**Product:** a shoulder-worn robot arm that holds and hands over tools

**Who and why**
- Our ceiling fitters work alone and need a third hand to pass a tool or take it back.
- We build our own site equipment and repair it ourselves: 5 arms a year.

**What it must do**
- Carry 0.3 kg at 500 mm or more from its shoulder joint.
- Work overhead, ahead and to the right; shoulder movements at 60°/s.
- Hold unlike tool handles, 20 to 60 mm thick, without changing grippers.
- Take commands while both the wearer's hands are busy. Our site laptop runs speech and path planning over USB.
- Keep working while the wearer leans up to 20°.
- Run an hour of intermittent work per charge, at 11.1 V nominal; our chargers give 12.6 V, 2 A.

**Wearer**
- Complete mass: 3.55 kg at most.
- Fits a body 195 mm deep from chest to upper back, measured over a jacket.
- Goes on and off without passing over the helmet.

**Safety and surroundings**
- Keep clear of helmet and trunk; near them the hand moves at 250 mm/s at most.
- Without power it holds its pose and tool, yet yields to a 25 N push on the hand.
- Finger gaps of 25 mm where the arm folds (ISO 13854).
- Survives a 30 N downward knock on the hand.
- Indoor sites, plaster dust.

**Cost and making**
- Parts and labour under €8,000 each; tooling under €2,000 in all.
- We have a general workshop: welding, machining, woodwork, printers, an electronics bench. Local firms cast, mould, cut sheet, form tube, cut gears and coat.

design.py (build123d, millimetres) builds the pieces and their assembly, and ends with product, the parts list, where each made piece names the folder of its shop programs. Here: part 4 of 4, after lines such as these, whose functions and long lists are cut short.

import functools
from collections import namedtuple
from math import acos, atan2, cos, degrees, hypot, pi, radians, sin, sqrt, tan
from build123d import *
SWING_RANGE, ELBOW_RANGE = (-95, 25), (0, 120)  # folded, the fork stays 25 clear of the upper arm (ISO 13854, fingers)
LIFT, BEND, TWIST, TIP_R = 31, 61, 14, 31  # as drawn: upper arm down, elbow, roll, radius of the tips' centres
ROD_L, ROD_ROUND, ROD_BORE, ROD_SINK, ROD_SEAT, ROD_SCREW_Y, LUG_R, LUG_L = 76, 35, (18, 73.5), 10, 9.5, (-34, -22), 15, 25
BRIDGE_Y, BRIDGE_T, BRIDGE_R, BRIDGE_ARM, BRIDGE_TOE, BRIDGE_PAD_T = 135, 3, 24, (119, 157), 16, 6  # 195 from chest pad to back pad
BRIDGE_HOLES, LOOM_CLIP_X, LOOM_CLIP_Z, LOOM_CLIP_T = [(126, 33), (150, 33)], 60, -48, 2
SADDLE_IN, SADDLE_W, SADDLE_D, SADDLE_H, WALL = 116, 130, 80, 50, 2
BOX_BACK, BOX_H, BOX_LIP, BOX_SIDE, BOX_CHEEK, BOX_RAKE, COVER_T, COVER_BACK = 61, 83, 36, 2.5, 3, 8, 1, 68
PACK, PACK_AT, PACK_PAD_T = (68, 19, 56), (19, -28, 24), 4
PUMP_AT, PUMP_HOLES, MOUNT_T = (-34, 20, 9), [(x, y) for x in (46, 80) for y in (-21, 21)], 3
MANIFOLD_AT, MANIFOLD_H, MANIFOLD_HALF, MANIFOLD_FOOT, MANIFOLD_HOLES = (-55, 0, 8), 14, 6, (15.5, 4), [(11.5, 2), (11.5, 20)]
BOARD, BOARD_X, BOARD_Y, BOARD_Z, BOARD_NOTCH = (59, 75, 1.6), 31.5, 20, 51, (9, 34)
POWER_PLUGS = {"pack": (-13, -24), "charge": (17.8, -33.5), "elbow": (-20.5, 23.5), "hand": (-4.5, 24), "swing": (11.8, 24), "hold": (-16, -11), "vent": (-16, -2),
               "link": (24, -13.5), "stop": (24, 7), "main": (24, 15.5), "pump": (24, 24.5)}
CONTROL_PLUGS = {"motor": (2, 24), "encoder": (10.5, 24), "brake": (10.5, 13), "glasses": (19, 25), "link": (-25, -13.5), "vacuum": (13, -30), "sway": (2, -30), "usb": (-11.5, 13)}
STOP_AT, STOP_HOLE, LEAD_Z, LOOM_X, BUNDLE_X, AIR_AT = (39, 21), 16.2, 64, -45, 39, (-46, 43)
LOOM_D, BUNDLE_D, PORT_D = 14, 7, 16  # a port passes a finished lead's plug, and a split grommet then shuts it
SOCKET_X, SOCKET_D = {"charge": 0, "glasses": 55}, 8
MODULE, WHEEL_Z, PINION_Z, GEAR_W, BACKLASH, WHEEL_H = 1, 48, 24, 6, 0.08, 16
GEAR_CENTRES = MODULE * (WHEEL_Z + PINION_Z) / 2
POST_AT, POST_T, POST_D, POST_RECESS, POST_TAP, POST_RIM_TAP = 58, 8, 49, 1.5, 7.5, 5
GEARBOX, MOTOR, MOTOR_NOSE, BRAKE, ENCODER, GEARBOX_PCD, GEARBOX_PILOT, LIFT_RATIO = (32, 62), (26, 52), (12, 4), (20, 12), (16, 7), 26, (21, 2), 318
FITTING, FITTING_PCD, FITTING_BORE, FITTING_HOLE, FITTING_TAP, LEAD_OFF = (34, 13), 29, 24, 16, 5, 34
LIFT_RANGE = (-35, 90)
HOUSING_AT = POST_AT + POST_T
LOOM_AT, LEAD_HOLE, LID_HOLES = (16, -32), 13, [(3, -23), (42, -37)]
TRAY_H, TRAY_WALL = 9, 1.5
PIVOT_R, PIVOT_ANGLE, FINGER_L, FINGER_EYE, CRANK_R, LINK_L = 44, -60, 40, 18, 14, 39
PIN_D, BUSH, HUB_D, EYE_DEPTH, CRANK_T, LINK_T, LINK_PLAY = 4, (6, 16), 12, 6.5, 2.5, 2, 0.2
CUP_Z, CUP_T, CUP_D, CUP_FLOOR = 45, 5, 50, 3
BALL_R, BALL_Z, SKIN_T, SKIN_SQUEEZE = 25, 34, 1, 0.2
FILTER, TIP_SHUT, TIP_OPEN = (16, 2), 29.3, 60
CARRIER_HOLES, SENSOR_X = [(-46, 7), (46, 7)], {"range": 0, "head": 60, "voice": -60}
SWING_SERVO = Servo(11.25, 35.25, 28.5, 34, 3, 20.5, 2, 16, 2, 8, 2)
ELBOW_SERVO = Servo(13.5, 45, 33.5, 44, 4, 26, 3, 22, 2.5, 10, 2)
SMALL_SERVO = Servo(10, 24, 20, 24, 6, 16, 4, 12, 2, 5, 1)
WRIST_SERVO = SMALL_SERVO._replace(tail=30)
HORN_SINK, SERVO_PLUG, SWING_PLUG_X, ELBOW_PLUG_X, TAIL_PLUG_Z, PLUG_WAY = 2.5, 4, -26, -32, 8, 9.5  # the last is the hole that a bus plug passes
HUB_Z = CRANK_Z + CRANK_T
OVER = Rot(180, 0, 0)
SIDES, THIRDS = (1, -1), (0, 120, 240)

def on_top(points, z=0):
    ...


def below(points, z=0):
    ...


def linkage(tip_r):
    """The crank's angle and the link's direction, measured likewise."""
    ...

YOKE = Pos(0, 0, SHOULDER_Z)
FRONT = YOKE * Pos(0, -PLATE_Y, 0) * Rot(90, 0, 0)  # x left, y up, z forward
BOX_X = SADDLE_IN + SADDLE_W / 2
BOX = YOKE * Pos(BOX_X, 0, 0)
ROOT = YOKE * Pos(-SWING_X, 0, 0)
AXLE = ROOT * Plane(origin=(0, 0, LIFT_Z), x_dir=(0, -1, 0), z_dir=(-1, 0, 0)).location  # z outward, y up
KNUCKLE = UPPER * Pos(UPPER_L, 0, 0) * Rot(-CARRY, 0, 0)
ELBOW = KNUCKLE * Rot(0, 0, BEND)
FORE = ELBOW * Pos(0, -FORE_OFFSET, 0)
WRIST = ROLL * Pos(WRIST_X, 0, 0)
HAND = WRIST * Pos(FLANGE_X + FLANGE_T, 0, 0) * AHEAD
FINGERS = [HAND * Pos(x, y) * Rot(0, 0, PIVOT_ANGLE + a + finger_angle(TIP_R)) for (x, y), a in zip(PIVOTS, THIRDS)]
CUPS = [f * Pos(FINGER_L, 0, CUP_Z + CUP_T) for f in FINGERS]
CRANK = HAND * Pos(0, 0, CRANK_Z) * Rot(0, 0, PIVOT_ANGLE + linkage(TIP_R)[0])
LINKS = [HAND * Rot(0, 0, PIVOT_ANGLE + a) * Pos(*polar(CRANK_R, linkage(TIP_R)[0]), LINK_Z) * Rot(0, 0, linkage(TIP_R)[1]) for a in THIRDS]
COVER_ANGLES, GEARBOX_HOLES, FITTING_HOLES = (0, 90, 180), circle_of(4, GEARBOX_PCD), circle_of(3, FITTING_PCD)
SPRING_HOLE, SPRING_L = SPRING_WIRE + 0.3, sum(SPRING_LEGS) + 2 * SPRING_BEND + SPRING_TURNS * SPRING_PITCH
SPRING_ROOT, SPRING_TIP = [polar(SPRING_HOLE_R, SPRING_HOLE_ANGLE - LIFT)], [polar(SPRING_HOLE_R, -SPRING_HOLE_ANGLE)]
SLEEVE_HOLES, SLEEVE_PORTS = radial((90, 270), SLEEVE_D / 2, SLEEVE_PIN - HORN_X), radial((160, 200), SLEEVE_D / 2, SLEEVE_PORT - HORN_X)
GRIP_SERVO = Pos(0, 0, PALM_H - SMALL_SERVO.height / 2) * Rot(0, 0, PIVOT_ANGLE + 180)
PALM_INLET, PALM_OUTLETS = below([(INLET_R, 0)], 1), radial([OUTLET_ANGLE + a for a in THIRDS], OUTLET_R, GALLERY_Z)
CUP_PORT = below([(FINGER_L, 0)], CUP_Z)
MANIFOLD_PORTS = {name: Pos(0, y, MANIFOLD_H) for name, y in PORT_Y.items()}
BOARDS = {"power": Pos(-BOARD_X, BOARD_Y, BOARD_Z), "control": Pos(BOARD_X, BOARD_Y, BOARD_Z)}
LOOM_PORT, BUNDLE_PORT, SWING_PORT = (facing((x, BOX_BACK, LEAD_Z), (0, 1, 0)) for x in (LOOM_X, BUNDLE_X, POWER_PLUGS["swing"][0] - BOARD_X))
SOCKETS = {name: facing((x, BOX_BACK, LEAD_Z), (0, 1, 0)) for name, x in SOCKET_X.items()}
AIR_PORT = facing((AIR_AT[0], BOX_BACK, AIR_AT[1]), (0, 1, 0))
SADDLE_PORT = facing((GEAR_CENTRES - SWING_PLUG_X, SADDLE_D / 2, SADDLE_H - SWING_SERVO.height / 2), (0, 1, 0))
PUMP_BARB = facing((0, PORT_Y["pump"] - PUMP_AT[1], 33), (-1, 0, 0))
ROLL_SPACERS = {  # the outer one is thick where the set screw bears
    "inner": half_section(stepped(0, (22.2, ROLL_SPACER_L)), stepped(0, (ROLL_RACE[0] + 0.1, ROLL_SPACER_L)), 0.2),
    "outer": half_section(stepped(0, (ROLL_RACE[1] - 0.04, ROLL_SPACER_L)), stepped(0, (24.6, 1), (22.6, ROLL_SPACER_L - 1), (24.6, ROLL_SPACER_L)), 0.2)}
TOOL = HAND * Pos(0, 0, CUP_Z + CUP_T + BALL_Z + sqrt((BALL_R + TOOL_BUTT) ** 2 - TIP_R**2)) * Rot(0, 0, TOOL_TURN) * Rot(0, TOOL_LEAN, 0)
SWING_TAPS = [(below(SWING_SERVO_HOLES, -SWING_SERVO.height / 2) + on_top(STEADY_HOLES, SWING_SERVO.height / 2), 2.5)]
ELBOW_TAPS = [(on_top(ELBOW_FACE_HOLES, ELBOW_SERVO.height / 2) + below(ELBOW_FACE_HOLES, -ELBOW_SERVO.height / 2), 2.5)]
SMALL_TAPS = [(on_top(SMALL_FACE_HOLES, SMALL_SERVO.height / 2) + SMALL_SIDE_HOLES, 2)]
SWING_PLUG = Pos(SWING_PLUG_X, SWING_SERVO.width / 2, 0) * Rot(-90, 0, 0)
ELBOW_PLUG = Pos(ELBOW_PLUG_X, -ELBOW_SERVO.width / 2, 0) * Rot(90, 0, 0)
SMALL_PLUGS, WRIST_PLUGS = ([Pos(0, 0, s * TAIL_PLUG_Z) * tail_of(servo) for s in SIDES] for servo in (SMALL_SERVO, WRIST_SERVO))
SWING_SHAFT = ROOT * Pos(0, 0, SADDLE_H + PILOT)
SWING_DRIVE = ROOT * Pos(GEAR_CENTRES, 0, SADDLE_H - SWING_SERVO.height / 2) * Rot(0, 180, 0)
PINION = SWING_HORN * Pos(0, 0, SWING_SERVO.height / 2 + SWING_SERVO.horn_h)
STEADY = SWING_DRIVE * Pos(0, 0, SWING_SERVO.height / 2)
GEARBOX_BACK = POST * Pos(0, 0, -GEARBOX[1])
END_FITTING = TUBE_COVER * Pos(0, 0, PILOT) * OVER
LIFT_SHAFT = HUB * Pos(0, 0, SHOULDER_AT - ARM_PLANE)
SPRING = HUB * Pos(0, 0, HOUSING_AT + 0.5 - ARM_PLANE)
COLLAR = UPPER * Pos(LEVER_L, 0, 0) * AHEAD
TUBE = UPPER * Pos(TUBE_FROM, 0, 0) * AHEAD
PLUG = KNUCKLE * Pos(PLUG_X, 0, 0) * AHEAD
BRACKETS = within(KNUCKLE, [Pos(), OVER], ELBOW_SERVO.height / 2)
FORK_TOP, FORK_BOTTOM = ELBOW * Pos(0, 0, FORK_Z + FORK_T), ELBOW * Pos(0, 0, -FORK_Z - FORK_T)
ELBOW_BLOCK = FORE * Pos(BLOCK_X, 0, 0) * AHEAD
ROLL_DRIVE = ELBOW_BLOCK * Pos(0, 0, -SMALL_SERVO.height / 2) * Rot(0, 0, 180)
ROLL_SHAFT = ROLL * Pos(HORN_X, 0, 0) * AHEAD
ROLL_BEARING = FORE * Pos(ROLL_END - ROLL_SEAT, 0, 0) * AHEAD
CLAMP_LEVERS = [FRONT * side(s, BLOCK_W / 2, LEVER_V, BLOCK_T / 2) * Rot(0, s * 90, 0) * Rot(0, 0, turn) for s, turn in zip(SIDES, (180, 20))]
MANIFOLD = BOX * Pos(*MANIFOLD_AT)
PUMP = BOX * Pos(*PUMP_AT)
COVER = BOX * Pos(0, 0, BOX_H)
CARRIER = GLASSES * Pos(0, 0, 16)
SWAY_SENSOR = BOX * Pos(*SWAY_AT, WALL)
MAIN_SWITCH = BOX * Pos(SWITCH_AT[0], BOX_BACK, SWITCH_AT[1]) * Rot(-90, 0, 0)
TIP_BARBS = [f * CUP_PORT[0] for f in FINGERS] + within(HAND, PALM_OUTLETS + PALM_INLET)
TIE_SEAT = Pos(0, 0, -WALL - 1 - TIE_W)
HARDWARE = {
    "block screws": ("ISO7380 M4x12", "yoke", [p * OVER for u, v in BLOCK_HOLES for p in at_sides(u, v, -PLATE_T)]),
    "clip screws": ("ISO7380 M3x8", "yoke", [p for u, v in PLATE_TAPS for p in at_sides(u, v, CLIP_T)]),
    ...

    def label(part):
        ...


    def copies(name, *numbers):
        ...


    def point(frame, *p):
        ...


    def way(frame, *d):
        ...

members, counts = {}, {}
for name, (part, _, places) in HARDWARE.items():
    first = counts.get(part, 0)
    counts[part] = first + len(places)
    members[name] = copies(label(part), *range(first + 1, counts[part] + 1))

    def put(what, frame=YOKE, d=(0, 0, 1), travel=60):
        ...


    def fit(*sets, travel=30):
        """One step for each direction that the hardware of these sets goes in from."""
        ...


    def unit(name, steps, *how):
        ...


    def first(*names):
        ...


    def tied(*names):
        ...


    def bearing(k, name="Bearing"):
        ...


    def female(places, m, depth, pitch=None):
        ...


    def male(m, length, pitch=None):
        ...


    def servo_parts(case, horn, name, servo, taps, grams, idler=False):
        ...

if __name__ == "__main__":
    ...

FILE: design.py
    def made(material, finish, *names):
        return {name: {"folder": name.lower().replace(" ", "_"), "material": material, "finish": finish} for name in names}

    UP, DOWN, FORWARD, BACK, RIGHT = (0, 0, 1), (0, 0, -1), (0, -1, 0), (0, 1, 0), (-1, 0, 0)
    AMBER, FOAM, THREE = "#dcc48a plastic", "#4b4b4d foam", (1, 2, 3)
    LIFT_MOTOR = "coreless DC motor 26 x 52, 12 V 40 W, 21 mN m per A, with a power-off brake, 20 mN m, 12 V 1.5 W"
    REDUCER = "planetary gearbox 32 mm, high-torque type, 318:1, 12 N m rated, 20 N m peak"
    ROCKER, PUSH_PULL = "rocker switch 21 x 15, on-off, 12 V 6 A", "breakaway connector, 6 poles, 5 V, M8 panel socket with its plug"
    LARGE = "bus servo 12 V, 58.5 x 33.5 x 44, 270:1, 3.2 N m rated, 10.6 N m stall, 12-bit encoder, with a power-off brake on its motor, 15 mN m, 12 V 1.2 W"
    MEDIUM = "bus servo 12 V, 46.5 x 28.5 x 34, 150:1, 1.2 N m rated, 4.1 N m stall, 12-bit encoder, with a power-off brake on its motor, 20 mN m, 12 V 1.5 W"
    SMALL = "brushless bus servo 12 V, 34 x 20 x 24, 200:1, 0.6 N m rated, 2 N m stall, 12-bit encoder, with a power-off brake on its motor, 5 mN m, 12 V 0.6 W"
    SMALL_LONG = "brushless bus servo 12 V, 40 x 20 x 24, 250:1, 0.9 N m rated, 3 N m stall, 12-bit encoder, with a power-off brake on its motor, 5 mN m, 12 V 0.6 W"
    ELBOW_BEARING = "thin ball bearing 6706ZZ 30 x 37 x 4"
    THIN_BEARING, BUCKLE = "thin ball bearing 6704ZZ 20 x 27 x 4", "push-button buckle with ladder-lock adjuster, for 25 mm webbing"
    STOP_BUTTON, SCREWDRIVER = "emergency stop button 16 mm, latching, normally closed, 24 V 1 A", "screwdriver PH2 x 100"

    pieces = {
        **made("PA12", AMBER, "Arm saddle", "Box tray", "Motor cover"),
        **made("resin", AMBER, "Inner dome", "Outer dome", "Elbow cap", "Elbow tray", "Forearm", "Wrist fork", "Palm", "Palm plate", "Finger"),
        **made("PA12", "black plastic", "Glasses frame", "Sensor carrier"),
        **made("aluminium 5052-H32", "#b9a26c anodised aluminium", "Chest band"),
        **made("aluminium 5052-H32", "aluminium", "Back bridge", "Box cover", "Shoulder plate", "Elbow plate", "Side plate", "Grip crank", "Grip link"),
        **made("aluminium 6061-T6", "aluminium", "Clamp block", "Band clip", "Clamp rod", "Root bracket", "Swing housing", "Bearing spacer", "Turret foot", "Turret post", "End fitting",
               "Lift housing", "Lift lever", "Dome collar", "Upper tube", "Tube plug", "Elbow bracket", "Elbow hub", "Elbow stub", "Elbow block", "Roll housing", "Roll shaft", "Inner spacer", "Roll inner spacer", "Roll outer spacer", "Pinion steady", "Manifold"),
        **made("aluminium 7075-T6", "aluminium", "Joint shaft", "Swing wheel"),
        **made("alloy steel 42CrMo4", "blackened steel", "Swing pinion", "Lift coupling"),
        **made("spring steel", "steel", "Lift spring"),
        **made("acetal (POM)", "black plastic", "Clamp liner"),
        **made("foam", FOAM, "Chest pad", "Plate pad", "Saddle pad", "Bridge pad", "Back pad", "Pack pad"),
        **made("fabric", "black fabric", "Front strap", "Side strap"),
        **made("felt", "white felt", "Tip filter"),
        **made("rubber NR", "#2b2b2d rubber", "Tip skin", "Pump mount"),
        **made("FR4", "green", "Power board", "Control board"),
        **servo_parts("Swing servo", "Swing horn", MEDIUM, SWING_SERVO, SWING_TAPS, 82),
        **servo_parts("Elbow servo", "Elbow horn", LARGE, ELBOW_SERVO, ELBOW_TAPS, 165),
        **servo_parts("Small servo", "Small horn", SMALL, SMALL_SERVO, SMALL_TAPS, 45),
        **servo_parts("Wrist servo", "Wrist horn", SMALL_LONG, WRIST_SERVO, SMALL_TAPS, 58, True),
        **{f"{name} brake": {"bought": servo, "finish": "blackened steel", "grams": grams} for name, servo, grams in (("Swing", MEDIUM, 18), ("Elbow", LARGE, 12), ("Small", SMALL, 4), ("Wrist", SMALL_LONG, 4))},
        "Lift gearbox": {"bought": REDUCER, "finish": "steel", "grams": 215, "threads": female(on_top(GEARBOX_HOLES), 3, 7) + female(below([(0, 0)], -GEARBOX[1]), *MOTOR_NOSE, 0.5)},
        "Lift output": {"bought": REDUCER, "finish": "steel", "grams": 40},
        "Lift input": {"bought": REDUCER, "finish": "steel", "grams": 7},
        "Lift motor": {"bought": LIFT_MOTOR, "finish": "blackened steel", "grams": 115, "threads": male(MOTOR_NOSE[0], -MOTOR_NOSE[1], 0.5)},
        "Lift rotor": {"bought": LIFT_MOTOR, "finish": "copper", "grams": 40},
        "Lift brake": {"bought": LIFT_MOTOR, "finish": "blackened steel", "grams": 22},
        "Lift encoder": {"bought": "multi-turn absolute encoder 16 mm, 12 bit, SSI, 5 V", "finish": "black plastic", "grams": 6},
        "Bearing outer ring": {"bought": "BEARING 6805"},
        "Bearing inner ring": {"bought": "BEARING 6805"},
        "Pinion bearing outer ring": {"bought": "BEARING 685"},
        "Pinion bearing inner ring": {"bought": "BEARING 685"},
        "Wave spring": {"bought": "wave spring washer for a 37 mm bore, 30 inside, 0.45 thick, 3 high when free, 100 N at 1.5", "finish": "blackened steel", "material": "spring steel", "grams": 1.2, "flexible": True},
        "O-ring": {"bought": "ORING 2x1"},
        "Roll bearing outer ring": {"bought": THIN_BEARING, "finish": "steel", "grams": 3.5},
        "Roll bearing inner ring": {"bought": THIN_BEARING, "finish": "steel", "grams": 2.2},
        "Elbow bearing outer ring": {"bought": ELBOW_BEARING, "finish": "steel", "grams": 4.3},
        "Elbow bearing inner ring": {"bought": ELBOW_BEARING, "finish": "steel", "grams": 2.8},
        "Snap button": {"bought": "V-spring snap clip with a ramped 5 mm head, for an 18 mm bore", "finish": "stainless steel", "material": "stainless spring steel 301", "grams": 1.6, "flexible": True},
        "Finger bush": {"bought": "sintered bronze plain bush 4 x 6 x 16", "finish": "bronze", "material": "sintered bronze", "grams": 1.7},
        "Link pin": {"bought": "shoulder screw 3 x 2.4, M2", "finish": "stainless steel", "grams": 0.4, "threads": male(2, CRANK_T)},
        "Finger pin": {"bought": "hardened headed hinge pin 4 x 26, grooved for DIN 6799", "finish": "stainless steel", "material": "stainless steel 420", "grams": 3},
        "E-clip": {"bought": "DIN6799 3.2"},
        "Clamp lever": {"bought": "adjustable clamp lever M4 x 26", "finish": "black plastic", "grams": 16, "threads": male(4, 26)},

        "Buckle": {"bought": BUCKLE, "finish": "black plastic", "material": "acetal (POM)", "grams": 15},
        "Buckle button": {"bought": BUCKLE, "finish": "#a0101c plastic", "material": "acetal (POM)", "grams": 1},
        "Loom clip": {"bought": "nylon P-clip 14 mm", "finish": "black plastic", "material": "PA6", "grams": 1},
        "Lead grommet": {"bought": "split rubber grommet 4 x 16", "finish": "black rubber", "material": "rubber", "grams": 1},
        "Bundle grommet": {"bought": "split rubber grommet 7 x 16", "finish": "black rubber", "material": "rubber", "grams": 0.9},
        "Air grommet": {"bought": "rubber grommet 4 x 6", "finish": "black rubber", "material": "rubber", "grams": 0.2},
        "Loom grommet": {"bought": "split rubber grommet 14 x 17", "finish": "#d8d6d8 rubber", "material": "rubber", "grams": 0.6},
        "Motor grommet": {"bought": "rubber grommet 14 x 16", "finish": "#d8d6d8 rubber", "material": "rubber", "grams": 0.5},
        "Plate grommet": {"bought": "rubber grommet 10 x 13", "finish": "black rubber", "material": "rubber", "grams": 0.4},
        "Sleeve grommet": {"bought": "split rubber grommet 4.5 x 9.5", "finish": "#d8d6d8 rubber", "material": "rubber", "grams": 0.3},
        **dict.fromkeys(("Lead tie", "Bundle tie", "Loom tie"), {"bought": "cable tie 2.5 x 100", "finish": "black plastic", "material": "PA6", "grams": 0.2, "flexible": True}),
        "Tip tie": {"bought": "cable tie 4.8 x 200", "finish": "#e6e4e0 plastic", "material": "PA6", "grams": 1.3, "flexible": True},
        "Charge socket": {"bought": "JACK 5.5x2.1"},
        "Glasses socket": {"bought": PUSH_PULL, "finish": "nickel", "grams": 2, "threads": male(SOCKET_D, 8, 1)},
        "Glasses plug": {"bought": PUSH_PULL, "finish": "nickel", "grams": 3},
        "Socket nut": {"bought": "panel nut M8 x 1", "finish": "nickel", "grams": 0.6, "threads": [{"male": False, "d": SOCKET_D, "pitch": 1, "from": [0, 0, 0], "to": [0, 0, 2]}]},
        "Pump adapter": {"bought": "silicone reducing sleeve 4.8 to 4", "finish": "white rubber", "material": "silicone", "grams": 0.4},
        "Battery pack": {"bought": "lithium-ion battery pack 3S 18650, 11.1 V 3.5 Ah 10 A, with protection board that balances the cells and reads its own thermistor", "finish": "blue plastic", "grams": 155},
        "Pump": {"bought": "diaphragm vacuum pump 12 V 8 W, 4 L/min, 61 kPa, 38 x 58 x 94", "finish": "dark grey plastic", "grams": 227},
        "Valve": {"bought": "cartridge solenoid valve 2/2, normally closed, 12 V 1 W, M5 with its sealing washer", "finish": "stainless steel", "grams": 9, "threads": male(5, 3)},
        "Vacuum sensor": {"bought": "vacuum sensor 0 to -100 kPa, 5 V, M5 with its sealing washer", "finish": "black plastic", "grams": 4, "threads": male(5, 3)},
        "Manifold barb": {"bought": "barb fitting M5 with its sealing washer, for 4 x 2.5 tube", "finish": "brass", "grams": 1.5, "threads": male(5, 3)},
        "Hand barb": {"bought": "barb with a plain 3 mm stem for bonding, for tube of 2 to 2.5 mm bore", "finish": "brass", "material": "brass C360", "grams": 0.7},
        "Stop button": {"bought": STOP_BUTTON, "finish": "black plastic", "grams": 14, "threads": male(16, 8, 1)},
        "Stop knob": {"bought": STOP_BUTTON, "finish": "red plastic", "grams": 4},
        "Main switch": {"bought": ROCKER, "finish": "black plastic", "material": "PA6", "grams": 3},
        "Switch rocker": {"bought": ROCKER, "finish": "black plastic", "material": "PA6", "grams": 1},
        "Button nut": {"bought": "panel nut M16 x 1", "finish": "black plastic", "grams": 1, "threads": [{"male": False, "d": 16, "pitch": 1, "from": [0, 0, 0], "to": [0, 0, 3]}]},
        "Inertial sensor": {"bought": "inertial sensor module, 9 axes, 100 Hz, 5 V", "finish": "#20502c plastic", "grams": 2},
        "Rangefinder": {"bought": "laser rangefinder module, class 1, 100 Hz, 5 V", "finish": "dark grey plastic", "grams": 6},
        "Microphone": {"bought": "microphone module with its amplifier, 5 V, 3 pins", "finish": "aluminium", "grams": 2},
        "Tip filling": {"bought": "ground coffee, loose granules, poured", "finish": "#4a2c18 plastic", "grams": 30},
        "Screwdriver handle": {"bought": SCREWDRIVER, "finish": "#0a35c8 plastic", "grams": 36, "prop": True},
        "Screwdriver blade": {"bought": SCREWDRIVER, "finish": "chrome", "grams": 20, "prop": True},
        **{label(part): {"bought": part} for part in counts},
        "Stop pin 5x12": {"bought": "hardened dowel pin ISO 8734 5 m6 x 12", "finish": "steel", "material": "bearing steel 100Cr6", "grams": 1.8},
    }

    bodies = {
        "yoke": ["Arm saddle-1"],
        "pinion": ["Swing horn-1", "Swing pinion-1", "Pinion bearing outer ring-1"],
        "turret": ["Joint shaft-1", *copies("Bearing inner ring", 1, 2), "Inner spacer-1", "Swing wheel-1", "Turret foot-1", "Turret post-1", "Lift gearbox-1", "Lift motor-1", "Lift brake-1", "Lift encoder-1", "Motor cover-1",
                   "End fitting-1", "Motor grommet-1", "Lift housing-1", *copies("Bearing outer ring", 3, 4), "Bearing spacer-1", "Wave spring-2", "Lift spring-1"],
        "lift rotor": ["Lift rotor-1", "Lift input-1"],
        "upper arm": ["Joint shaft-2", *copies("Bearing inner ring", 3, 4), "Inner spacer-2", "Lift output-1", "Lift coupling-1", "Lift lever-1", "Inner dome-1", "Outer dome-1", "Dome collar-1", "Upper tube-1", "Tube plug-1",
                      "Elbow servo-1", "Elbow brake-1", *copies("Elbow bracket", 1, 2), *copies("Elbow bearing outer ring", 1, 2)],
        "elbow fork": ["Elbow horn-1", "Elbow hub-1", "Elbow stub-1", *copies("Elbow bearing inner ring", 1, 2), *copies("Elbow plate", 1, 2), "Elbow block-1", "Side plate-1", "Elbow cap-1", "Elbow tray-1", "Loom grommet-2", "Loom tie-2", *copies("Plate grommet", 1, 2),
                       "Small servo-1", "Small brake-1", "Roll housing-1", *copies("Roll bearing outer ring", 1, 2), "Roll outer spacer-1"],
        "forearm": ["Small horn-1", "Roll shaft-1", *copies("Sleeve grommet", 1, 2), *copies("Roll bearing inner ring", 1, 2), "Roll inner spacer-1", "Forearm-1", "Wrist servo-1", "Wrist brake-1"],
        "hand": ["Wrist horn-1", "Wrist fork-1", "Palm-1", "Palm plate-1", "Small servo-2", "Small brake-2", *copies("Finger bush", *THREE), *copies("Hand barb", 4, 5, 6, 7), "Screwdriver handle-1", "Screwdriver blade-1"],
        "crank": ["Small horn-2", "Grip crank-1", *copies("Link pin", *THREE)],
        **{f"link {k}": [f"Grip link-{k}"] for k in THREE},
        **{f"finger {k}": [f"{name}-{k}" for name in ("Finger", "Finger pin", "E-clip", "Tip filter", "Tip skin", "Tip filling", "Tip tie", "Hand barb")] for k in THREE},
    }
    joins = [["Upper tube-1", "Dome collar-1", "glue"], ["Pump adapter-1", "Pump-1", "press"]]  # the tube with a retaining compound that lets go for service
    for name, (part, carrier, _) in HARDWARE.items():
        bodies[carrier if carrier in bodies else next((b for b in bodies if carrier in bodies[b]), "yoke")] += members[name]
        if carrier not in bodies:
            joins += [[copy, carrier, "glue" if pieces[carrier[:-2]]["material"] == "resin" or label(part).startswith("Stop pin") else "press"] for copy in members[name]]
    for k, saddle in ((1, "Box tray-1"), (2, "Arm saddle-1")):
        joins += [[f"Clamp block-{k}", f"Clamp liner-{k}", "clamp"], [f"Clamp liner-{k}", f"Clamp rod-{k}", "clamp"], [f"Snap button-{k}", f"Clamp rod-{k}", "snap"],
                  [f"Plate pad-{k}", f"Shoulder plate-{k}", "glue"], [f"Saddle pad-{k}", saddle, "glue"], [f"Bridge pad-{k}", "Back bridge-1", "glue"],
                  [f"Front strap-{k}", "Chest band-1", "tie"], [f"Front strap-{k}", f"Buckle-{k}", "tie"], [f"Side strap-{k}", f"Buckle-{k}", "tie"], [f"Side strap-{k}", "Back bridge-1", "tie"]]
    joins += [[f"Bearing inner ring-{k}", f"Joint shaft-{(k + 1) // 2}", "press"] for k in (1, 2, 3, 4)]  # k5; the outer rings slide into H7, between a lip and the wave spring
    joins += [[f"Elbow bearing outer ring-{k}", f"Elbow bracket-{k}", "press"] for k in (1, 2)]  # the load turns with the fork, so the outer rings are the tight ones
    for k in THREE:
        joins += [[f"Finger bush-{k}", "Palm plate-1", "glue"], [f"Finger pin-{k}", f"Finger-{k}", "glue"], [f"E-clip-{k}", f"Finger pin-{k}", "snap"], [f"Tip filter-{k}", f"Finger-{k}", "glue"],
                  [f"Hand barb-{k}", f"Finger-{k}", "glue"], [f"Hand barb-{k + 3}", "Palm-1", "glue"], [f"Tip skin-{k}", f"Finger-{k}", "glue"], [f"Tip tie-{k}", f"Tip skin-{k}", "clamp"]]
    joins += [["Hand barb-7", "Palm-1", "glue"], ["Chest pad-1", "Chest band-1", "glue"], ["Back pad-1", "Back bridge-1", "glue"], ["Pack pad-1", "Box cover-1", "glue"], ["Inertial sensor-1", "Box tray-1", "glue"],
              ["Lift input-1", "Lift rotor-1", "press"], ["Lift encoder-1", "Lift brake-1", "glue"], ["Pinion bearing outer ring-1", "Swing pinion-1", "press"], *[[f"Roll bearing inner ring-{k}", "Roll shaft-1", "press"] for k in (1, 2)],
              *[[sensor, "Sensor carrier-1", "glue"] for sensor in ("Inertial sensor-2", "Rangefinder-1", "Microphone-1")],
              *[[grommet, "Box tray-1", "snap"] for grommet in ("Lead grommet-1", "Bundle grommet-1", "Air grommet-1", "Loom grommet-1")],
              ["Main switch-1", "Box tray-1", "snap"], ["Lead grommet-2", "Arm saddle-1", "snap"], ["Loom grommet-2", "Elbow tray-1", "snap"], ["Motor grommet-1", "End fitting-1", "snap"],
              *[[f"Plate grommet-{k}", f"Elbow plate-{k}", "snap"] for k in (1, 2)], *[[f"Sleeve grommet-{k}", "Roll shaft-1", "snap"] for k in (1, 2)]]

    def hinge(name, on, moves, frame, limits=None, axis=UP):
        return {"name": name, "type": "hinge", "on": on, "moves": moves, "at": point(frame), "axis": way(frame, *axis), **({"range": [round(v, 1) for v in limits]} if limits else {})}

    ARM = ("swing", "lift", "elbow", "roll", "wrist")
    GRIP_RANGE = [linkage(r)[0] - linkage(TIP_R)[0] for r in (TIP_SHUT, TIP_OPEN)]
    # The ranges are the controller's; swing, lift and elbow have enclosed hard stops 2 to 4 degrees beyond them.
    # Nothing measures where the head is, so the keep-out is fixed in the yoke: a ball of 250 radius, 25 ahead of the saddles' middle and 200 above them, holds the helmet however the neck leans or the yoke slips.
    # A box holds trunk and yoke: 250 to each side of the saddles' middle, from 115 ahead to 160 behind, and all below 105 above them.
    # The controller keeps elbow, forearm, hand and tool out of both, holds the hand to 250 mm/s within 100 of them, stops when a servo's load or the lift's lag shows contact, and parks on the brakes when the wearer leans over 20 degrees.
    # A guard processor reads all the encoders for itself and checks keep-out, speed and ranges again. A breach, a silent controller, its own failure or a pulled glasses plug opens the stop circuit.
    joints = [
        hinge("swing", "yoke", "turret", SWING_SHAFT, SWING_RANGE),
        hinge("swing pinion", "yoke", "pinion", ROOT * Pos(GEAR_CENTRES, 0, SADDLE_H - SWING_SERVO.height)),
        hinge("lift", "turret", "upper arm", LIFT_SHAFT, [a + LIFT for a in LIFT_RANGE]),
        hinge("lift rotor", "turret", "lift rotor", GEARBOX_BACK),
        hinge("elbow", "upper arm", "elbow fork", ELBOW, [a - BEND for a in ELBOW_RANGE]),
        hinge("roll", "elbow fork", "forearm", ROLL_BEARING, (-90 - TWIST, 90 - TWIST)),
        hinge("wrist", "forearm", "hand", WRIST, (-80, 80)),
        hinge("grip", "hand", "crank", CRANK, GRIP_RANGE) | {"after": dict.fromkeys(ARM, 0)},
        *[hinge(f"link {k}", "crank", f"link {k}", link) for k, link in enumerate(LINKS, 1)],
        *[hinge(f"finger {k}", "hand", f"finger {k}", finger * Pos(0, 0, HUB_Z)) for k, finger in enumerate(FINGERS, 1)],
    ]

    def shaft_set(k, frame, dowel):
        """Each bearing is pressed on by its inner ring."""
        return [first(f"Joint shaft-{k}"), *fit(dowel), put(bearing(2 * k), frame, DOWN), put(f"Inner spacer-{k}", frame, DOWN), put(bearing(2 * k - 1), frame, DOWN)]

    swing_unit = [
        first("Swing housing-1"), *unit("swing shaft", shaft_set(1, ROOT, "foot dowel")), put("Wave spring-1"), put("Root bracket-1"), *fit("swing housing screws", "swing stop"),
        put(["Swing servo-1", "Swing horn-1", "Swing brake-1"], ROOT, DOWN), *fit("swing servo screws"), put("Swing wheel-1", ROOT, DOWN),
        *unit("pinion", [first("Swing pinion-1"), put(bearing(1, "Pinion bearing"), PINION)], PINION), *fit("wheel screws", "pinion screws"), put("Pinion steady-1", STEADY), *fit("steady screws")]
    lift_drive = [first("Lift gearbox-1", "Lift output-1", "Lift input-1"), put(["Lift motor-1", "Lift rotor-1", "Lift brake-1"], AXLE, DOWN), put("Lift encoder-1", AXLE, DOWN)]
    lift_unit = [
        first("Lift housing-1"), *unit("lift shaft", shaft_set(2, AXLE, "lever dowel"), AXLE, DOWN), put("Lift coupling-1", AXLE, DOWN), *fit("coupling screws"),
        put("Wave spring-2", AXLE, DOWN), put("Bearing spacer-1", AXLE, DOWN)]
    roll_set = [
        first("Roll shaft-1"), put(bearing(1, "Roll bearing"), ELBOW_BLOCK, DOWN), *[put(f"Roll {name} spacer-1", ELBOW_BLOCK, DOWN) for name in ROLL_SPACERS], put(bearing(2, "Roll bearing"), ELBOW_BLOCK, DOWN)]
    fork_unit = [
        first("Elbow block-1"), put(["Small servo-1", "Small horn-1", "Small brake-1"], ELBOW_BLOCK, DOWN), *fit("roll servo screws"), put("Roll housing-1", ELBOW_BLOCK),
        *unit("roll shaft", roll_set, ELBOW_BLOCK), *fit("roll horn screws", travel=70), *fit("roll housing screws", "roll lock"), put("Elbow plate-2", FORE, DOWN), *fit("fork screws")[1:],
        put("Elbow stub-1", FORE), *fit("stub screws", "lower elbow stop")]
    elbow_drive = [
        first("Tube plug-1"), *fit("bracket dowels"), put(["Elbow servo-1", "Elbow horn-1", "Elbow brake-1"], PLUG),
        *[step for k, bracket in enumerate(BRACKETS, 1) for step in unit(f"bracket {k}", [first(f"Elbow bracket-{k}"), put(bearing(k, "Elbow bearing"), bracket)], bracket)], *fit("bracket screws", "elbow servo screws")]

    def finger_unit(k):
        cup = CUPS[k - 1]
        return unit(f"finger {k}", [
            first(f"Finger-{k}"), *fit(f"eye pin {k}"), put(f"Hand barb-{k}", cup, DOWN), put(f"Tip filter-{k}", cup), put(f"Finger pin-{k}", cup),
            *unit(f"tip {k}", [first(f"Tip skin-{k}"), {"put": [f"Tip filling-{k}"], "in_place": "poured"}], cup), tied(f"Tip tie-{k}")], cup) + [put(f"E-clip-{k}", FINGERS[k - 1], RIGHT, 8)]

    palm_plate_unit = [
        first("Palm plate-1"), put(copies("Finger bush", *THREE), HAND), put(["Small servo-2", "Small horn-2", "Small brake-2"], HAND, DOWN), *fit("grip servo screws")]
    hand_unit = [
        first("Palm-1"), *fit("hand inserts", "palm inserts"), *[put(f"Hand barb-{k}", TIP_BARBS[k - 1], travel=20) for k in (4, 5, 6, 7)], put("Wrist fork-1", HAND, DOWN), *fit("hand screws"),
        *unit("palm plate", palm_plate_unit, HAND), *fit("palm screws"), put("Grip crank-1", HAND), *fit("crank screws"),
        put(copies("Grip link", *THREE), HAND), put(copies("Link pin", *THREE), HAND, travel=20), *[step for k in THREE for step in finger_unit(k)]]
    chest_unit = [
        first("Chest band-1"), put("Chest pad-1", YOKE, BACK), put(copies("Shoulder plate", 1, 2), YOKE, BACK), put(copies("Band clip", 1, 2), FRONT), *fit("clip screws"),
        *[step for k in (1, 2) for step in unit(f"clamp {k}", [first(f"Clamp block-{k}"), put(f"Clamp liner-{k}", FRONT, DOWN)], FRONT)], *fit("block screws"),
        put(copies("Plate pad", 1, 2), YOKE, BACK), *[put(f"Clamp lever-{k}", lever) for k, lever in enumerate(CLAMP_LEVERS, 1)]]
    manifold_unit = [
        first("Manifold-1"), *fit("gallery plug M3", "gallery plug M4"), *[step for k in (1, 2) for step in unit(f"valve {k}", [first(f"Valve-{k}"), {"put": [f"O-ring-{k}"], "in_place": "opened"}])],
        put("Vacuum sensor-1"), put(copies("Manifold barb", 1, 2))]
    # The lift spring is slack at a lift of 119 degrees. The shaft is run there and the lever goes on without force; the motor then winds it down into its range, and the stop pin follows from outside.
    # For service the lever comes off with the arm upright, where the spring gives 0.4 N m.
    order = [
        first("Arm saddle-1"), *fit("root inserts", "saddle inserts", "saddle rod inserts"), *unit("swing unit", swing_unit), *fit("root screws"), tied("Lead tie-2"), put("Lead grommet-2", YOKE, BACK, 20),
        put("Back bridge-1", YOKE, DOWN), *unit("tray", [first("Box tray-1"), *fit("tray inserts", "tray rod inserts"), *fit("box inserts", "board inserts", travel=90)]), *fit("bridge screws"),
        put("Back pad-1", YOKE, FORWARD), put(copies("Loom clip", 1, 2), YOKE, BACK), *fit("loom clip screws"),
        *[step for k in (1, 2) for step in unit(f"rod {k}", [first(f"Clamp rod-{k}"), put(f"Snap button-{k}", FRONT, DOWN, ROD_L)], YOKE, DOWN)], *fit("rod screws"),
        put(copies("Saddle pad", 1, 2), YOKE, DOWN), put(copies("Bridge pad", 1, 2), YOKE, DOWN),
        *unit("chest", chest_unit, FRONT),  # by hand, each time that the yoke is put on, with the arm parked upright
        *[step for k in (1, 2) for step in (put([f"Buckle-{k}", f"Buckle button-{k}"], FRONT), *[{"put": [f"{strap}-{k}"], "in_place": "threaded"} for strap in ("Front strap", "Side strap")])],
        put("Turret foot-1"), *fit("foot screws"), *unit("post", [first("Turret post-1"), *fit("post dowel")]), *fit("post screws"),
        *unit("lift drive", lift_drive, AXLE, DOWN), *fit("gearbox screws"), *unit("lift unit", lift_unit, AXLE), *fit("lift housing screws", travel=160),
        *unit("motor cover", [first("Motor cover-1"), put("End fitting-1", END_FITTING), *fit("fitting screws", travel=150), put("Motor grommet-1", END_FITTING)], AXLE, DOWN, 150), *fit("motor cover screws"),
        put("Lift spring-1", AXLE), *unit("inner dome", [first("Inner dome-1"), *fit("dome inserts")], AXLE),
        *unit("lever", [first("Lift lever-1"), *fit("collar dowel"), put("Dome collar-1", COLLAR), *fit("collar screws")], AXLE), *fit("lever screws"), put(members["lift stop"], AXLE),
        put("Outer dome-1", AXLE), *fit("dome screws", travel=50), put("Upper tube-1", TUBE), *fit("collar pins"),
        *unit("elbow drive", elbow_drive, PLUG), *fit("plug pins"),
        *unit("fork", fork_unit, FORE, DOWN), put("Elbow hub-1", FORE), put("Elbow plate-1", FORE), *fit("fork screws")[:1], *fit("elbow horn screws", "upper elbow stop"), put("Side plate-1", FORE, FORWARD), *fit("side screws"),
        put("Plate grommet-1", FORE), put("Plate grommet-2", FORE, DOWN), *[put(f"Sleeve grommet-{k}", ROLL_SHAFT * port, travel=20) for k, port in enumerate(SLEEVE_PORTS, 1)],
        put("Elbow cap-1", FORE), *unit("elbow tray", [first("Elbow tray-1"), put("Loom grommet-2", FORE, DOWN, 20), tied("Loom tie-2")], FORE, DOWN), *fit("lid screws", "cap screw"),
        *unit("forearm", [first("Forearm-1"), *fit("forearm inserts"), put(["Wrist servo-1", "Wrist horn-1", "Wrist brake-1"], WRIST, RIGHT, 90), *fit("wrist servo screws")], HAND), *fit("sleeve screws"),
        *unit("hand", hand_unit, HAND), *fit("cheek screws"),
        put(copies("Pump mount", 1, 2, 3, 4), travel=90), *unit("pump", [first("Pump-1"), put("Pump adapter-1", PUMP * PUMP_BARB, UP, 20)], YOKE, UP, 90), *fit("pump screws", travel=90), *unit("manifold", manifold_unit, YOKE, UP, 90), *fit("manifold screws", travel=90),
        {"put": ["Inertial sensor-1"], "path": [[0, 0, 28], [9, 0, 0], [0, 0, 70]]}, put("Battery pack-1", travel=90), put(["Power board-1", "Control board-1"]), *fit("board screws", travel=40),
        put(["Lead grommet-1", "Bundle grommet-1", "Air grommet-1", "Loom grommet-1"], YOKE, BACK, 20), tied("Lead tie-1", "Bundle tie-1", "Loom tie-1"), put(["Main switch-1", "Switch rocker-1"], YOKE, BACK, 30),
        put("Charge socket-1", YOKE, BACK, 30), put(["Glasses socket-1", "Glasses plug-1"], YOKE, BACK, 30), {"put": copies("Socket nut", 1, 2), "path": [[0, -13, 0], [0, 0, 40]]},
        *unit("cover", [first("Pack pad-1"), put("Box cover-1"), put(["Stop button-1", "Stop knob-1"]), put("Button nut-1", YOKE, DOWN)]), *fit("cover screws"),
        *unit("glasses", [first("Glasses frame-1"), put("Sensor carrier-1"), *fit("carrier screws"), put(["Inertial sensor-2", "Rangefinder-1", "Microphone-1"])]),
        put(["Screwdriver handle-1", "Screwdriver blade-1"], TOOL),
    ]

    # Rails:  VBAT    pack, 11.1 V 3.5 Ah, through the XT30 plug and the 10 A fuse. The charge socket feeds it through a diode, from a 12.6 V, 2 A charger; a buzzer warns of a low pack
    #         +12V    VBAT through a 3 A fuse and the main switch, 1.5 A: pump, valves, relay coil, 5 V converter
    #         VDRIVE  VBAT through the 16 A relay and a soft-start FET, with a 13 V clamp: all six drives and their brakes, which the controller holds to 7 A in all
    #         +5V     converter on the control board, 1 A: guard, bus driver and its bias, encoder, sensors
    #         ARMED   +12V through the stop button and the guard's switch, whose gate line runs through the glasses' plug: the relay's coil, the FET's gate and the brakes' release
    # When ARMED falls, relay and FET open, each by itself, and every brake coil is parted from ground, whatever the controller says or a sinking arm generates; logic and vacuum stay on.
    # The relay holds itself in, so only a new start from the controller brings the drives back. At a start the guard gives the servos 1 s to wake and answer, with all brakes shut
    # Servo leads have five cores: ground, VDRIVE behind a fuse, both lines of the RS-485 bus, and the return of the brake's coil to its FET and diode on the power board
    # Swing servo (2.3 A peak, own driver and encoder) and its brake (0.125 A): 3 A fuse, swing lead of 0.34 mm2
    # Lift motor: motor leads of 0.5 mm2 behind a 4 A fuse, from a driver chip on the control board that chops at 3 A, which is 12 N m; lift encoder: encoder lead, SSI; lift brake (0.125 A): its own leads, FET and diode
    # Elbow servo (4.4 A peak, own driver and encoder) and its brake (0.1 A): 5 A fuse, a Micro-Fit plug, elbow lead with power cores of 0.5 mm2, in the loom
    # Roll, wrist and grip servos (held to 2.5 A together) and their brakes (0.05 A each): 3 A fuse, hand lead of 0.25 mm2 in the loom to roll, and on to wrist and grip
    # Springs close all six brakes on a stop, a flat pack, a blown fuse or a reset. They hold, in N m, against what arm and load ask:
    #         swing 6 (3 at a lean of 30 degrees), lift 6 (3.6 beside the spring), elbow 4 (1.9), roll 1 (0.5), wrist 1.25 (0.5), grip 1 (0.6, so the fingers keep their pinch; the shut valves keep the vacuum)
    #         A firm push of 15 to 20 N on the hand slips any of the arm's brakes, so that a stopped arm traps nobody
    # Wrist and grip servos sit in resin: their heat limit is set to 50 C, and at that the arm rests on its brakes
    # Pump (0.7 A), hold valve and vent valve (0.1 A each): a FET and a diode each on the power board; pump and valve leads
    # Vacuum sensor, sway sensor, and the glasses' rangefinder, head sensor and microphone: a lead each to the control board, the glasses' through a breakaway plug (5 V, ground, two I2C lines, voice, and the guard's loop). Speech and planning: outside, over USB
    # Leads go in with their plugs on, before their split grommets; tubes are pushed over their barbs, and drawn to the tips
    def cable_list():
        def on(body, frame, *points):
            return [(body, (frame * Pos(*p)).position) for p in points]

        def lead(d, colour, corners, widest=None):
            """A run through corners, which are rounded as widely as the legs between them allow."""
            legs = [b[1] - a[1] for a, b in zip(corners, corners[1:])]
            halves = [0, *(tan(radians(a.get_angle(b)) / 2) for a, b in zip(legs, legs[1:])), 0]
            radii = [leg.length / max(a + b, 1e-6) for leg, a, b in zip(legs, halves, halves[1:])]
            stations = [(*corners[0], legs[0])]
            for k, (body, corner) in enumerate(corners[1:-1], 1):
                reach = halves[k] * min(radii[k - 1], radii[k], widest or 6 * d)
                stations += [(body, corner + leg.normalized() * s * reach, leg) for leg, s in ((legs[k - 1], -1), (legs[k], 1))]
            stations.append((*corners[-1], legs[-1]))
            kept = [a for a, b in zip(stations, stations[1:]) if (a[1] - b[1]).length > 0.3] + stations[-1:]
            return {"d": d, "finish": colour, "through": [[body, point(Pos(p)), way(Pos(), *leg)] for body, p, leg in kept]}

        def plug(board, name, z):
            """From a plug on a board, straight up to z."""
            x, y, base = (BOARDS[board] * Pos(*{"power": POWER_PLUGS, "control": CONTROL_PLUGS}[board][name], BOARD[2])).position
            return on("yoke", BOX, (x, y, base), (x, y, z))

        def out_of(body, place, start, end):
            return on(body, place, (0, 0, start), (0, 0, end))

        def across(way, y, z):
            """Behind the neck, within the loom's wrap and its two clips."""
            return on("yoke", YOKE, *[(s * way * (LOOM_CLIP_X + 40), clip_y + y, clip_z + z) for s in SIDES])

        def from_box(name, x, z):
            """From a plug on the control board, through the bundle's port, to behind the bridge."""
            return plug("control", name, LEAD_Z + z) + on("yoke", BOX, *[(BUNDLE_X + x, y, LEAD_Z + z) for y in (BOX_BACK + behind_tie - 1, clip_y + 10 + z)])

        def from_lift(x, y, lane):
            """Out of the end fitting, back behind the motor cover to the swing axis, and down in a loop that the swing takes up."""
            return (on("turret", AXLE, (x, y, -100), (-LEAD_OFF, lane, -100), (-LEAD_OFF, lane, 5), (-80, lane - 12, 5))
                    + on("yoke", ROOT, (-40 + lane, 160, 30), (25 + lane, 160, -30 + lane)))

        def into_loom(name, x, z):
            return plug("power", name, LEAD_Z + z) + on("yoke", BOX, (LOOM_X + x, BOX_BACK + behind_tie, LEAD_Z + z))

        def pair(d, corners, step=(0, 0.8, 0)):
            """A red and a black core, side by side."""
            return [lead(d, colour, [(body, p + Vector(step) * s) for body, p in corners]) for s, colour in zip(SIDES, (red, black))]

        def port(name):
            return MANIFOLD * MANIFOLD_PORTS[name]

        black, red, white, pink, air, wrap = "black rubber", "#b02020 plastic", "#e8e6e2 plastic", "#b58f9c plastic", "#ecebea plastic", "#cfcdd2 plastic"
        loom_x, clip_y, clip_z = BOX_X + LOOM_PORT.position.X, BRIDGE_Y + BRIDGE_T + LOOM_D / 2 + 1.2, LOOM_CLIP_Z - 14
        pack_plug, pack_end = (BOARDS["power"] * Pos(*POWER_PLUGS["pack"], BOARD[2] + 2.2)).position, PACK_AT[0] - PACK[0] / 2
        motor_back, behind_tie, loom_end = POST_AT - GEARBOX[1] - MOTOR[1], TIE_SEAT.position.Z, FORK_BOTTOM * Pos(*LOOM_AT, -TRAY_H) * OVER
        brake_back = motor_back - BRAKE[1]
        return [
            *[lead(2.4, colour, on("yoke", BOX, pack_plug + (2.5 * s, 0, 0), (pack_plug.X + 2.5 * s, 2 * s - 29, pack_plug.Z), (-33, 2 * s - 29, 38), (pack_end, 2 * s - 29, 38))) for s, colour in zip(SIDES, (red, black))],
            *[lead(1.5, colour, [(body, p + (0, 2 * k - 13, 0)) for body, p in plug("power", "link", 68) + plug("control", "link", 68)[::-1]]) for k, colour in enumerate([red] * 2 + [black] * 2 + [red] + [white] * 9)],
            *pair(1.5, out_of("yoke", BOX * SOCKETS["charge"], -13, -22) + on("yoke", BOX, (-4, 26, 73)) + plug("power", "charge", 73)[::-1], (1.2, 0, 0)),
            *[core for name in ("hold", "vent") for core in pair(1.2, out_of("yoke", port(name), 24, 46) + plug("power", name, 66)[::-1])],
            *pair(1.4, on("yoke", PUMP, (89, 9, 33.8), (89, 9, 68.5), (60, 20, 68.5)) + plug("power", "pump", 77)[::-1]),
            *pair(1.4, on("yoke", MAIN_SWITCH, (0, -2.4, -17), (0, -14, -17)) + on("yoke", BOX, (57, 34, 44), (57, 34, 71)) + plug("power", "main", 71)[::-1]),
            *pair(1.2, on("yoke", COVER * Pos(*STOP_AT), (-8, 0, -14), (-20, 0, -14), (-20, -30, -7), (-62, -30, -7), (-62, 6, -7)) + plug("power", "stop", 76)[::-1], (0.6, 0.6, 0)),  # slack to lift the cover
            lead(3, black, out_of("yoke", port("sensor"), 16, 55) + plug("control", "vacuum", 75)[::-1]),
            lead(3, black, on("yoke", SWAY_SENSOR, (0, 5.5, 6), (0, 5.5, 69), (21, 12, 69)) + plug("control", "sway", 71)[::-1]),
            lead(4, black, into_loom("elbow", -3, 1)),
            lead(3.5, black, into_loom("hand", 3, 1)),
            lead(3.5, black, plug("power", "swing", LEAD_Z) + on("yoke", BOX * SWING_PORT, (0, 0, behind_tie), (0, 0, 2), (0, 0, clip_y + 8 - BOX_BACK)) + across(1, 3, 3)
                 + out_of("yoke", ROOT * SADDLE_PORT, clip_y + 8 - SADDLE_D / 2, behind_tie) + on("yoke", SWING_DRIVE * SWING_PLUG, (0, 0, SERVO_PLUG))),
            *[lead(1.6, colour, on("turret", AXLE, (0, 11 * s, motor_back), (0, 11 * s, brake_back - 5.5), (0, 5 * s, brake_back - 14)) + from_lift(0, 5 * s, 2.5 * s) + across(-1, 3 + 0.8 * s, -3 + 0.8 * s)
                   + from_box("motor", -2, 0.9 * s)[::-1]) for s, colour in zip(SIDES, (red, black))],
            *[lead(1, colour, on("turret", AXLE, (-9, 0.6 * s, brake_back), (-9, 0.6 * s, brake_back - 7), (-5, 0.6 * s, brake_back - 13)) + from_lift(-5, 0.6 * s, 4.5 * s) + across(-1, 0.6 * s, -4)
                   + from_box("brake", 0.6 * s - 0.4, 2.7)[::-1]) for s, colour in zip(SIDES, (red, black))],
            lead(3, white, on("turret", AXLE, (0, 0, brake_back - ENCODER[1])) + from_lift(0, 0, 0) + across(-1, -1, 4) + from_box("encoder", 1.9, 0)[::-1]),
            lead(3, black, on("yoke", CARRIER, (10, 9, 11), (10, 20, 11), (66, 22, 4), (74, 44, -3), (74, 125, -8), (70, 190, -60)) + on("yoke", YOKE, (200, 200, 20))
                 + out_of("yoke", BOX * SOCKETS["glasses"], 120, 21)),  # a loop behind the left shoulder lets the head turn and nod
            lead(3, black, on("yoke", BOX * SOCKETS["glasses"], (0, 0, -8)) + plug("control", "glasses", LEAD_Z)[::-1]),
            *[lead(1, colour, on("yoke", CARRIER, (SENSOR_X["voice"] + 4.6, y, 4.8), (-14, y, 4.8))) for y, colour in ((2.9, black), (4, red), (5.1, white))],
            *[lead(1, colour, on("yoke", CARRIER, (SENSOR_X["head"] - 5, 7.5, z), (14, 7.5, z))) for z, colour in ((4.2, black), (5.3, red), (6.4, white), (7.5, white))],
            lead(4, air, out_of("yoke", PUMP * PUMP_BARB, 0, PUMP_AT[0] - MANIFOLD_AT[0]) + on("yoke", port("pump"), (0, 0, 8))),
            lead(4, air, out_of("yoke", port("arm"), 8, AIR_AT[1] - MANIFOLD_AT[2] - MANIFOLD_H) + out_of("yoke", BOX * AIR_PORT, -8, 40) + on("yoke", YOKE, (loom_x - 6, clip_y - 4, 13))),
            lead(LOOM_D, wrap, out_of("yoke", BOX * LOOM_PORT, behind_tie, 2) + on("yoke", YOKE, (loom_x, clip_y, LEAD_Z), (loom_x - 8, clip_y, clip_z), (-160, clip_y, clip_z), (-210, 215, -225), (-300, 155, -240), (-305, 40, -160), (-300, -55, -182))
                 + on("elbow fork", YOKE, (-298, -150, -232), (-303, -202, -182)) + out_of("elbow fork", loom_end, 30, behind_tie), 200),  # 820 hang free from the right clip; the raised arm takes 710
            lead(3, black, out_of("elbow fork", loom_end, behind_tie, -80) + out_of("elbow fork", ROLL_DRIVE * SMALL_PLUGS[1], 17.5, SERVO_PLUG)),
            lead(4, black, on("elbow fork", loom_end, (0, 0, 22)) + on("elbow fork", ELBOW, (-15, -55, -45)) + out_of("upper arm", KNUCKLE * ELBOW_PLUG, 32, SERVO_PLUG), 40),
            lead(3, pink, out_of("elbow fork", ROLL_DRIVE * SMALL_PLUGS[0], SERVO_PLUG, 23) + on("elbow fork", loom_end, (-2.6, 1.8, -85), (-2.6, 1.8, 30))
                 + on("elbow fork", YOKE, (-307, -203, -190), (-245, -225, -190), (-205, -262, -160)) + out_of("forearm", ROLL_SHAFT * SLEEVE_PORTS[0], 12, -16.5)
                 + on("forearm", WRIST, (-56, -5, -7)) + out_of("forearm", WRIST * WRIST_PLUGS[0], 12, SERVO_PLUG), 60),
            lead(3, pink, out_of("forearm", WRIST * WRIST_PLUGS[1], SERVO_PLUG, 24) + on("forearm", WRIST, (-54, 4, 28), (-14, 8, 28))
                 + on("hand", HAND, (23, -39, -12)) + out_of("hand", HAND * GRIP_SERVO * SMALL_PLUGS[1], 21, SERVO_PLUG)),  # a wide turn inside the forearm, with slack for the whole wrist
            lead(4, air, on("elbow fork", YOKE, (-312, -213, -166), (-235, -295, -190), (-250, -260, -130)) + on("forearm", ROLL_SHAFT * SLEEVE_PORTS[1], (0, 0, 20), (0, 0, -2), (0, 0, -14))
                 + on("forearm", WRIST, (-54, -3.5, 2), (-48, -3.5, 29), (-10, -2, 29)) + out_of("hand", HAND * PALM_INLET[0], 17, 8), 60),  # bowed forward, with slack for the whole roll
            *[lead(3, air, out_of("hand", HAND * outlet, 8, 21) + on("hand", HAND * Rot(0, 0, a), (49, 0, 16)) + out_of(f"finger {k}", finger * CUP_PORT[0], 22, 8))
              for k, outlet, a, finger in zip(THREE, PALM_OUTLETS, THIRDS, FINGERS)],
        ]

    product = {
        "name": "Shoulder-worn third arm",
        "yearly": 5,
        "pieces": pieces,
        "bodies": bodies,
        "joins": joins,
        "joints": joints,
        "loops": [{"between": [f"link {k}", f"finger {k}"], "at": point(link, LINK_L, 0, LINK_T / 2), "axis": way(HAND)} for k, link in enumerate(LINKS, 1)],
        "couples": [{"follows": "swing pinion", "drive": "swing", "ratio": -WHEEL_Z / PINION_Z, "between": ["Swing pinion-1", "Swing wheel-1"]},
                    {"follows": "lift rotor", "drive": "lift", "ratio": LIFT_RATIO, "between": ["Lift input-1", "Lift output-1"], "unit": True}],
        "springs": [{"copy": "Lift spring-1", "from": ["turret", point(AXLE, *SPRING_ROOT[0], HOUSING_AT + 0.5)], "to": ["upper arm", point(SPRING, *SPRING_TIP[0], SPRING_L)]}],
        "drives": [  # the servos' peaks at the pack's 11.1 V
            {"joint": "swing", "by": ["Swing servo-1", "Swing horn-1"], "rated": 2.3, "peak": 7.2, "speed": 60, "brake": True},
            {"joint": "lift", "by": ["Lift motor-1", "Lift rotor-1"], "rated": 8, "peak": 12, "speed": 60, "brake": True},
            {"joint": "elbow", "by": ["Elbow servo-1", "Elbow horn-1"], "rated": 3.2, "peak": 9.8, "speed": 90, "brake": True},
            {"joint": "roll", "by": ["Small servo-1", "Small horn-1"], "rated": 0.6, "peak": 1.8, "speed": 120, "brake": True},
            {"joint": "wrist", "by": ["Wrist servo-1", "Wrist horn-1"], "rated": 0.9, "peak": 2.7, "speed": 120, "brake": True},
            {"joint": "grip", "by": ["Small servo-2", "Small horn-2"], "rated": 0.6, "peak": 1.8, "speed": 65, "brake": True},
        ],
        "tools": [{"on": "Palm plate-1", "at": point(HAND, 0, 0, CUP_Z + CUP_T + BALL_Z), "payload_kg": 0.3}],
        "cables": cable_list(),
        "order": order,
        "show": [{"move": dict(zip((*ARM, "grip"), pose)), "seconds": seconds} for pose, seconds in (
            ((-40, 30, -35, 0, 0, 0), 1.2),  # out to the side
            ((-40, 105, -45, 60, -35, 0), 1.4),  # up to the ceiling
            ((5, 35, -10, -40, 25, 0), 1.5),  # down to the wearer's hand
            ((5, 35, -10, -40, 25, 45), 0.8),  # lets go
            ((5, 35, -10, -40, 25, 0), 0.8),  # takes the tool back
            ((0, 0, 0, 0, 0, 0), 1))],
        "stands": False,
        "mounted": copies("Saddle pad", 1, 2),  # nothing is bolted down: the pads lie on the wearer's shoulders, the straps hold them there, and the glasses sit on the head
        "spec": {"grams": 3550, "volts": 11.1, "flows": [
            *[{"of": "air", "bar": -0.6, "in": point(HAND * outlet, 0, 0, 7), "out": point(HAND * PALM_INLET[0], 0, 0, 7), "bore": 1.5} for outlet in PALM_OUTLETS]],
            "loads": [{"on": "Palm plate-1", "newtons": 30, "way": list(DOWN), "at": point(HAND, 0, 0, HUB_Z)}]},  # a knock on the hand
    }
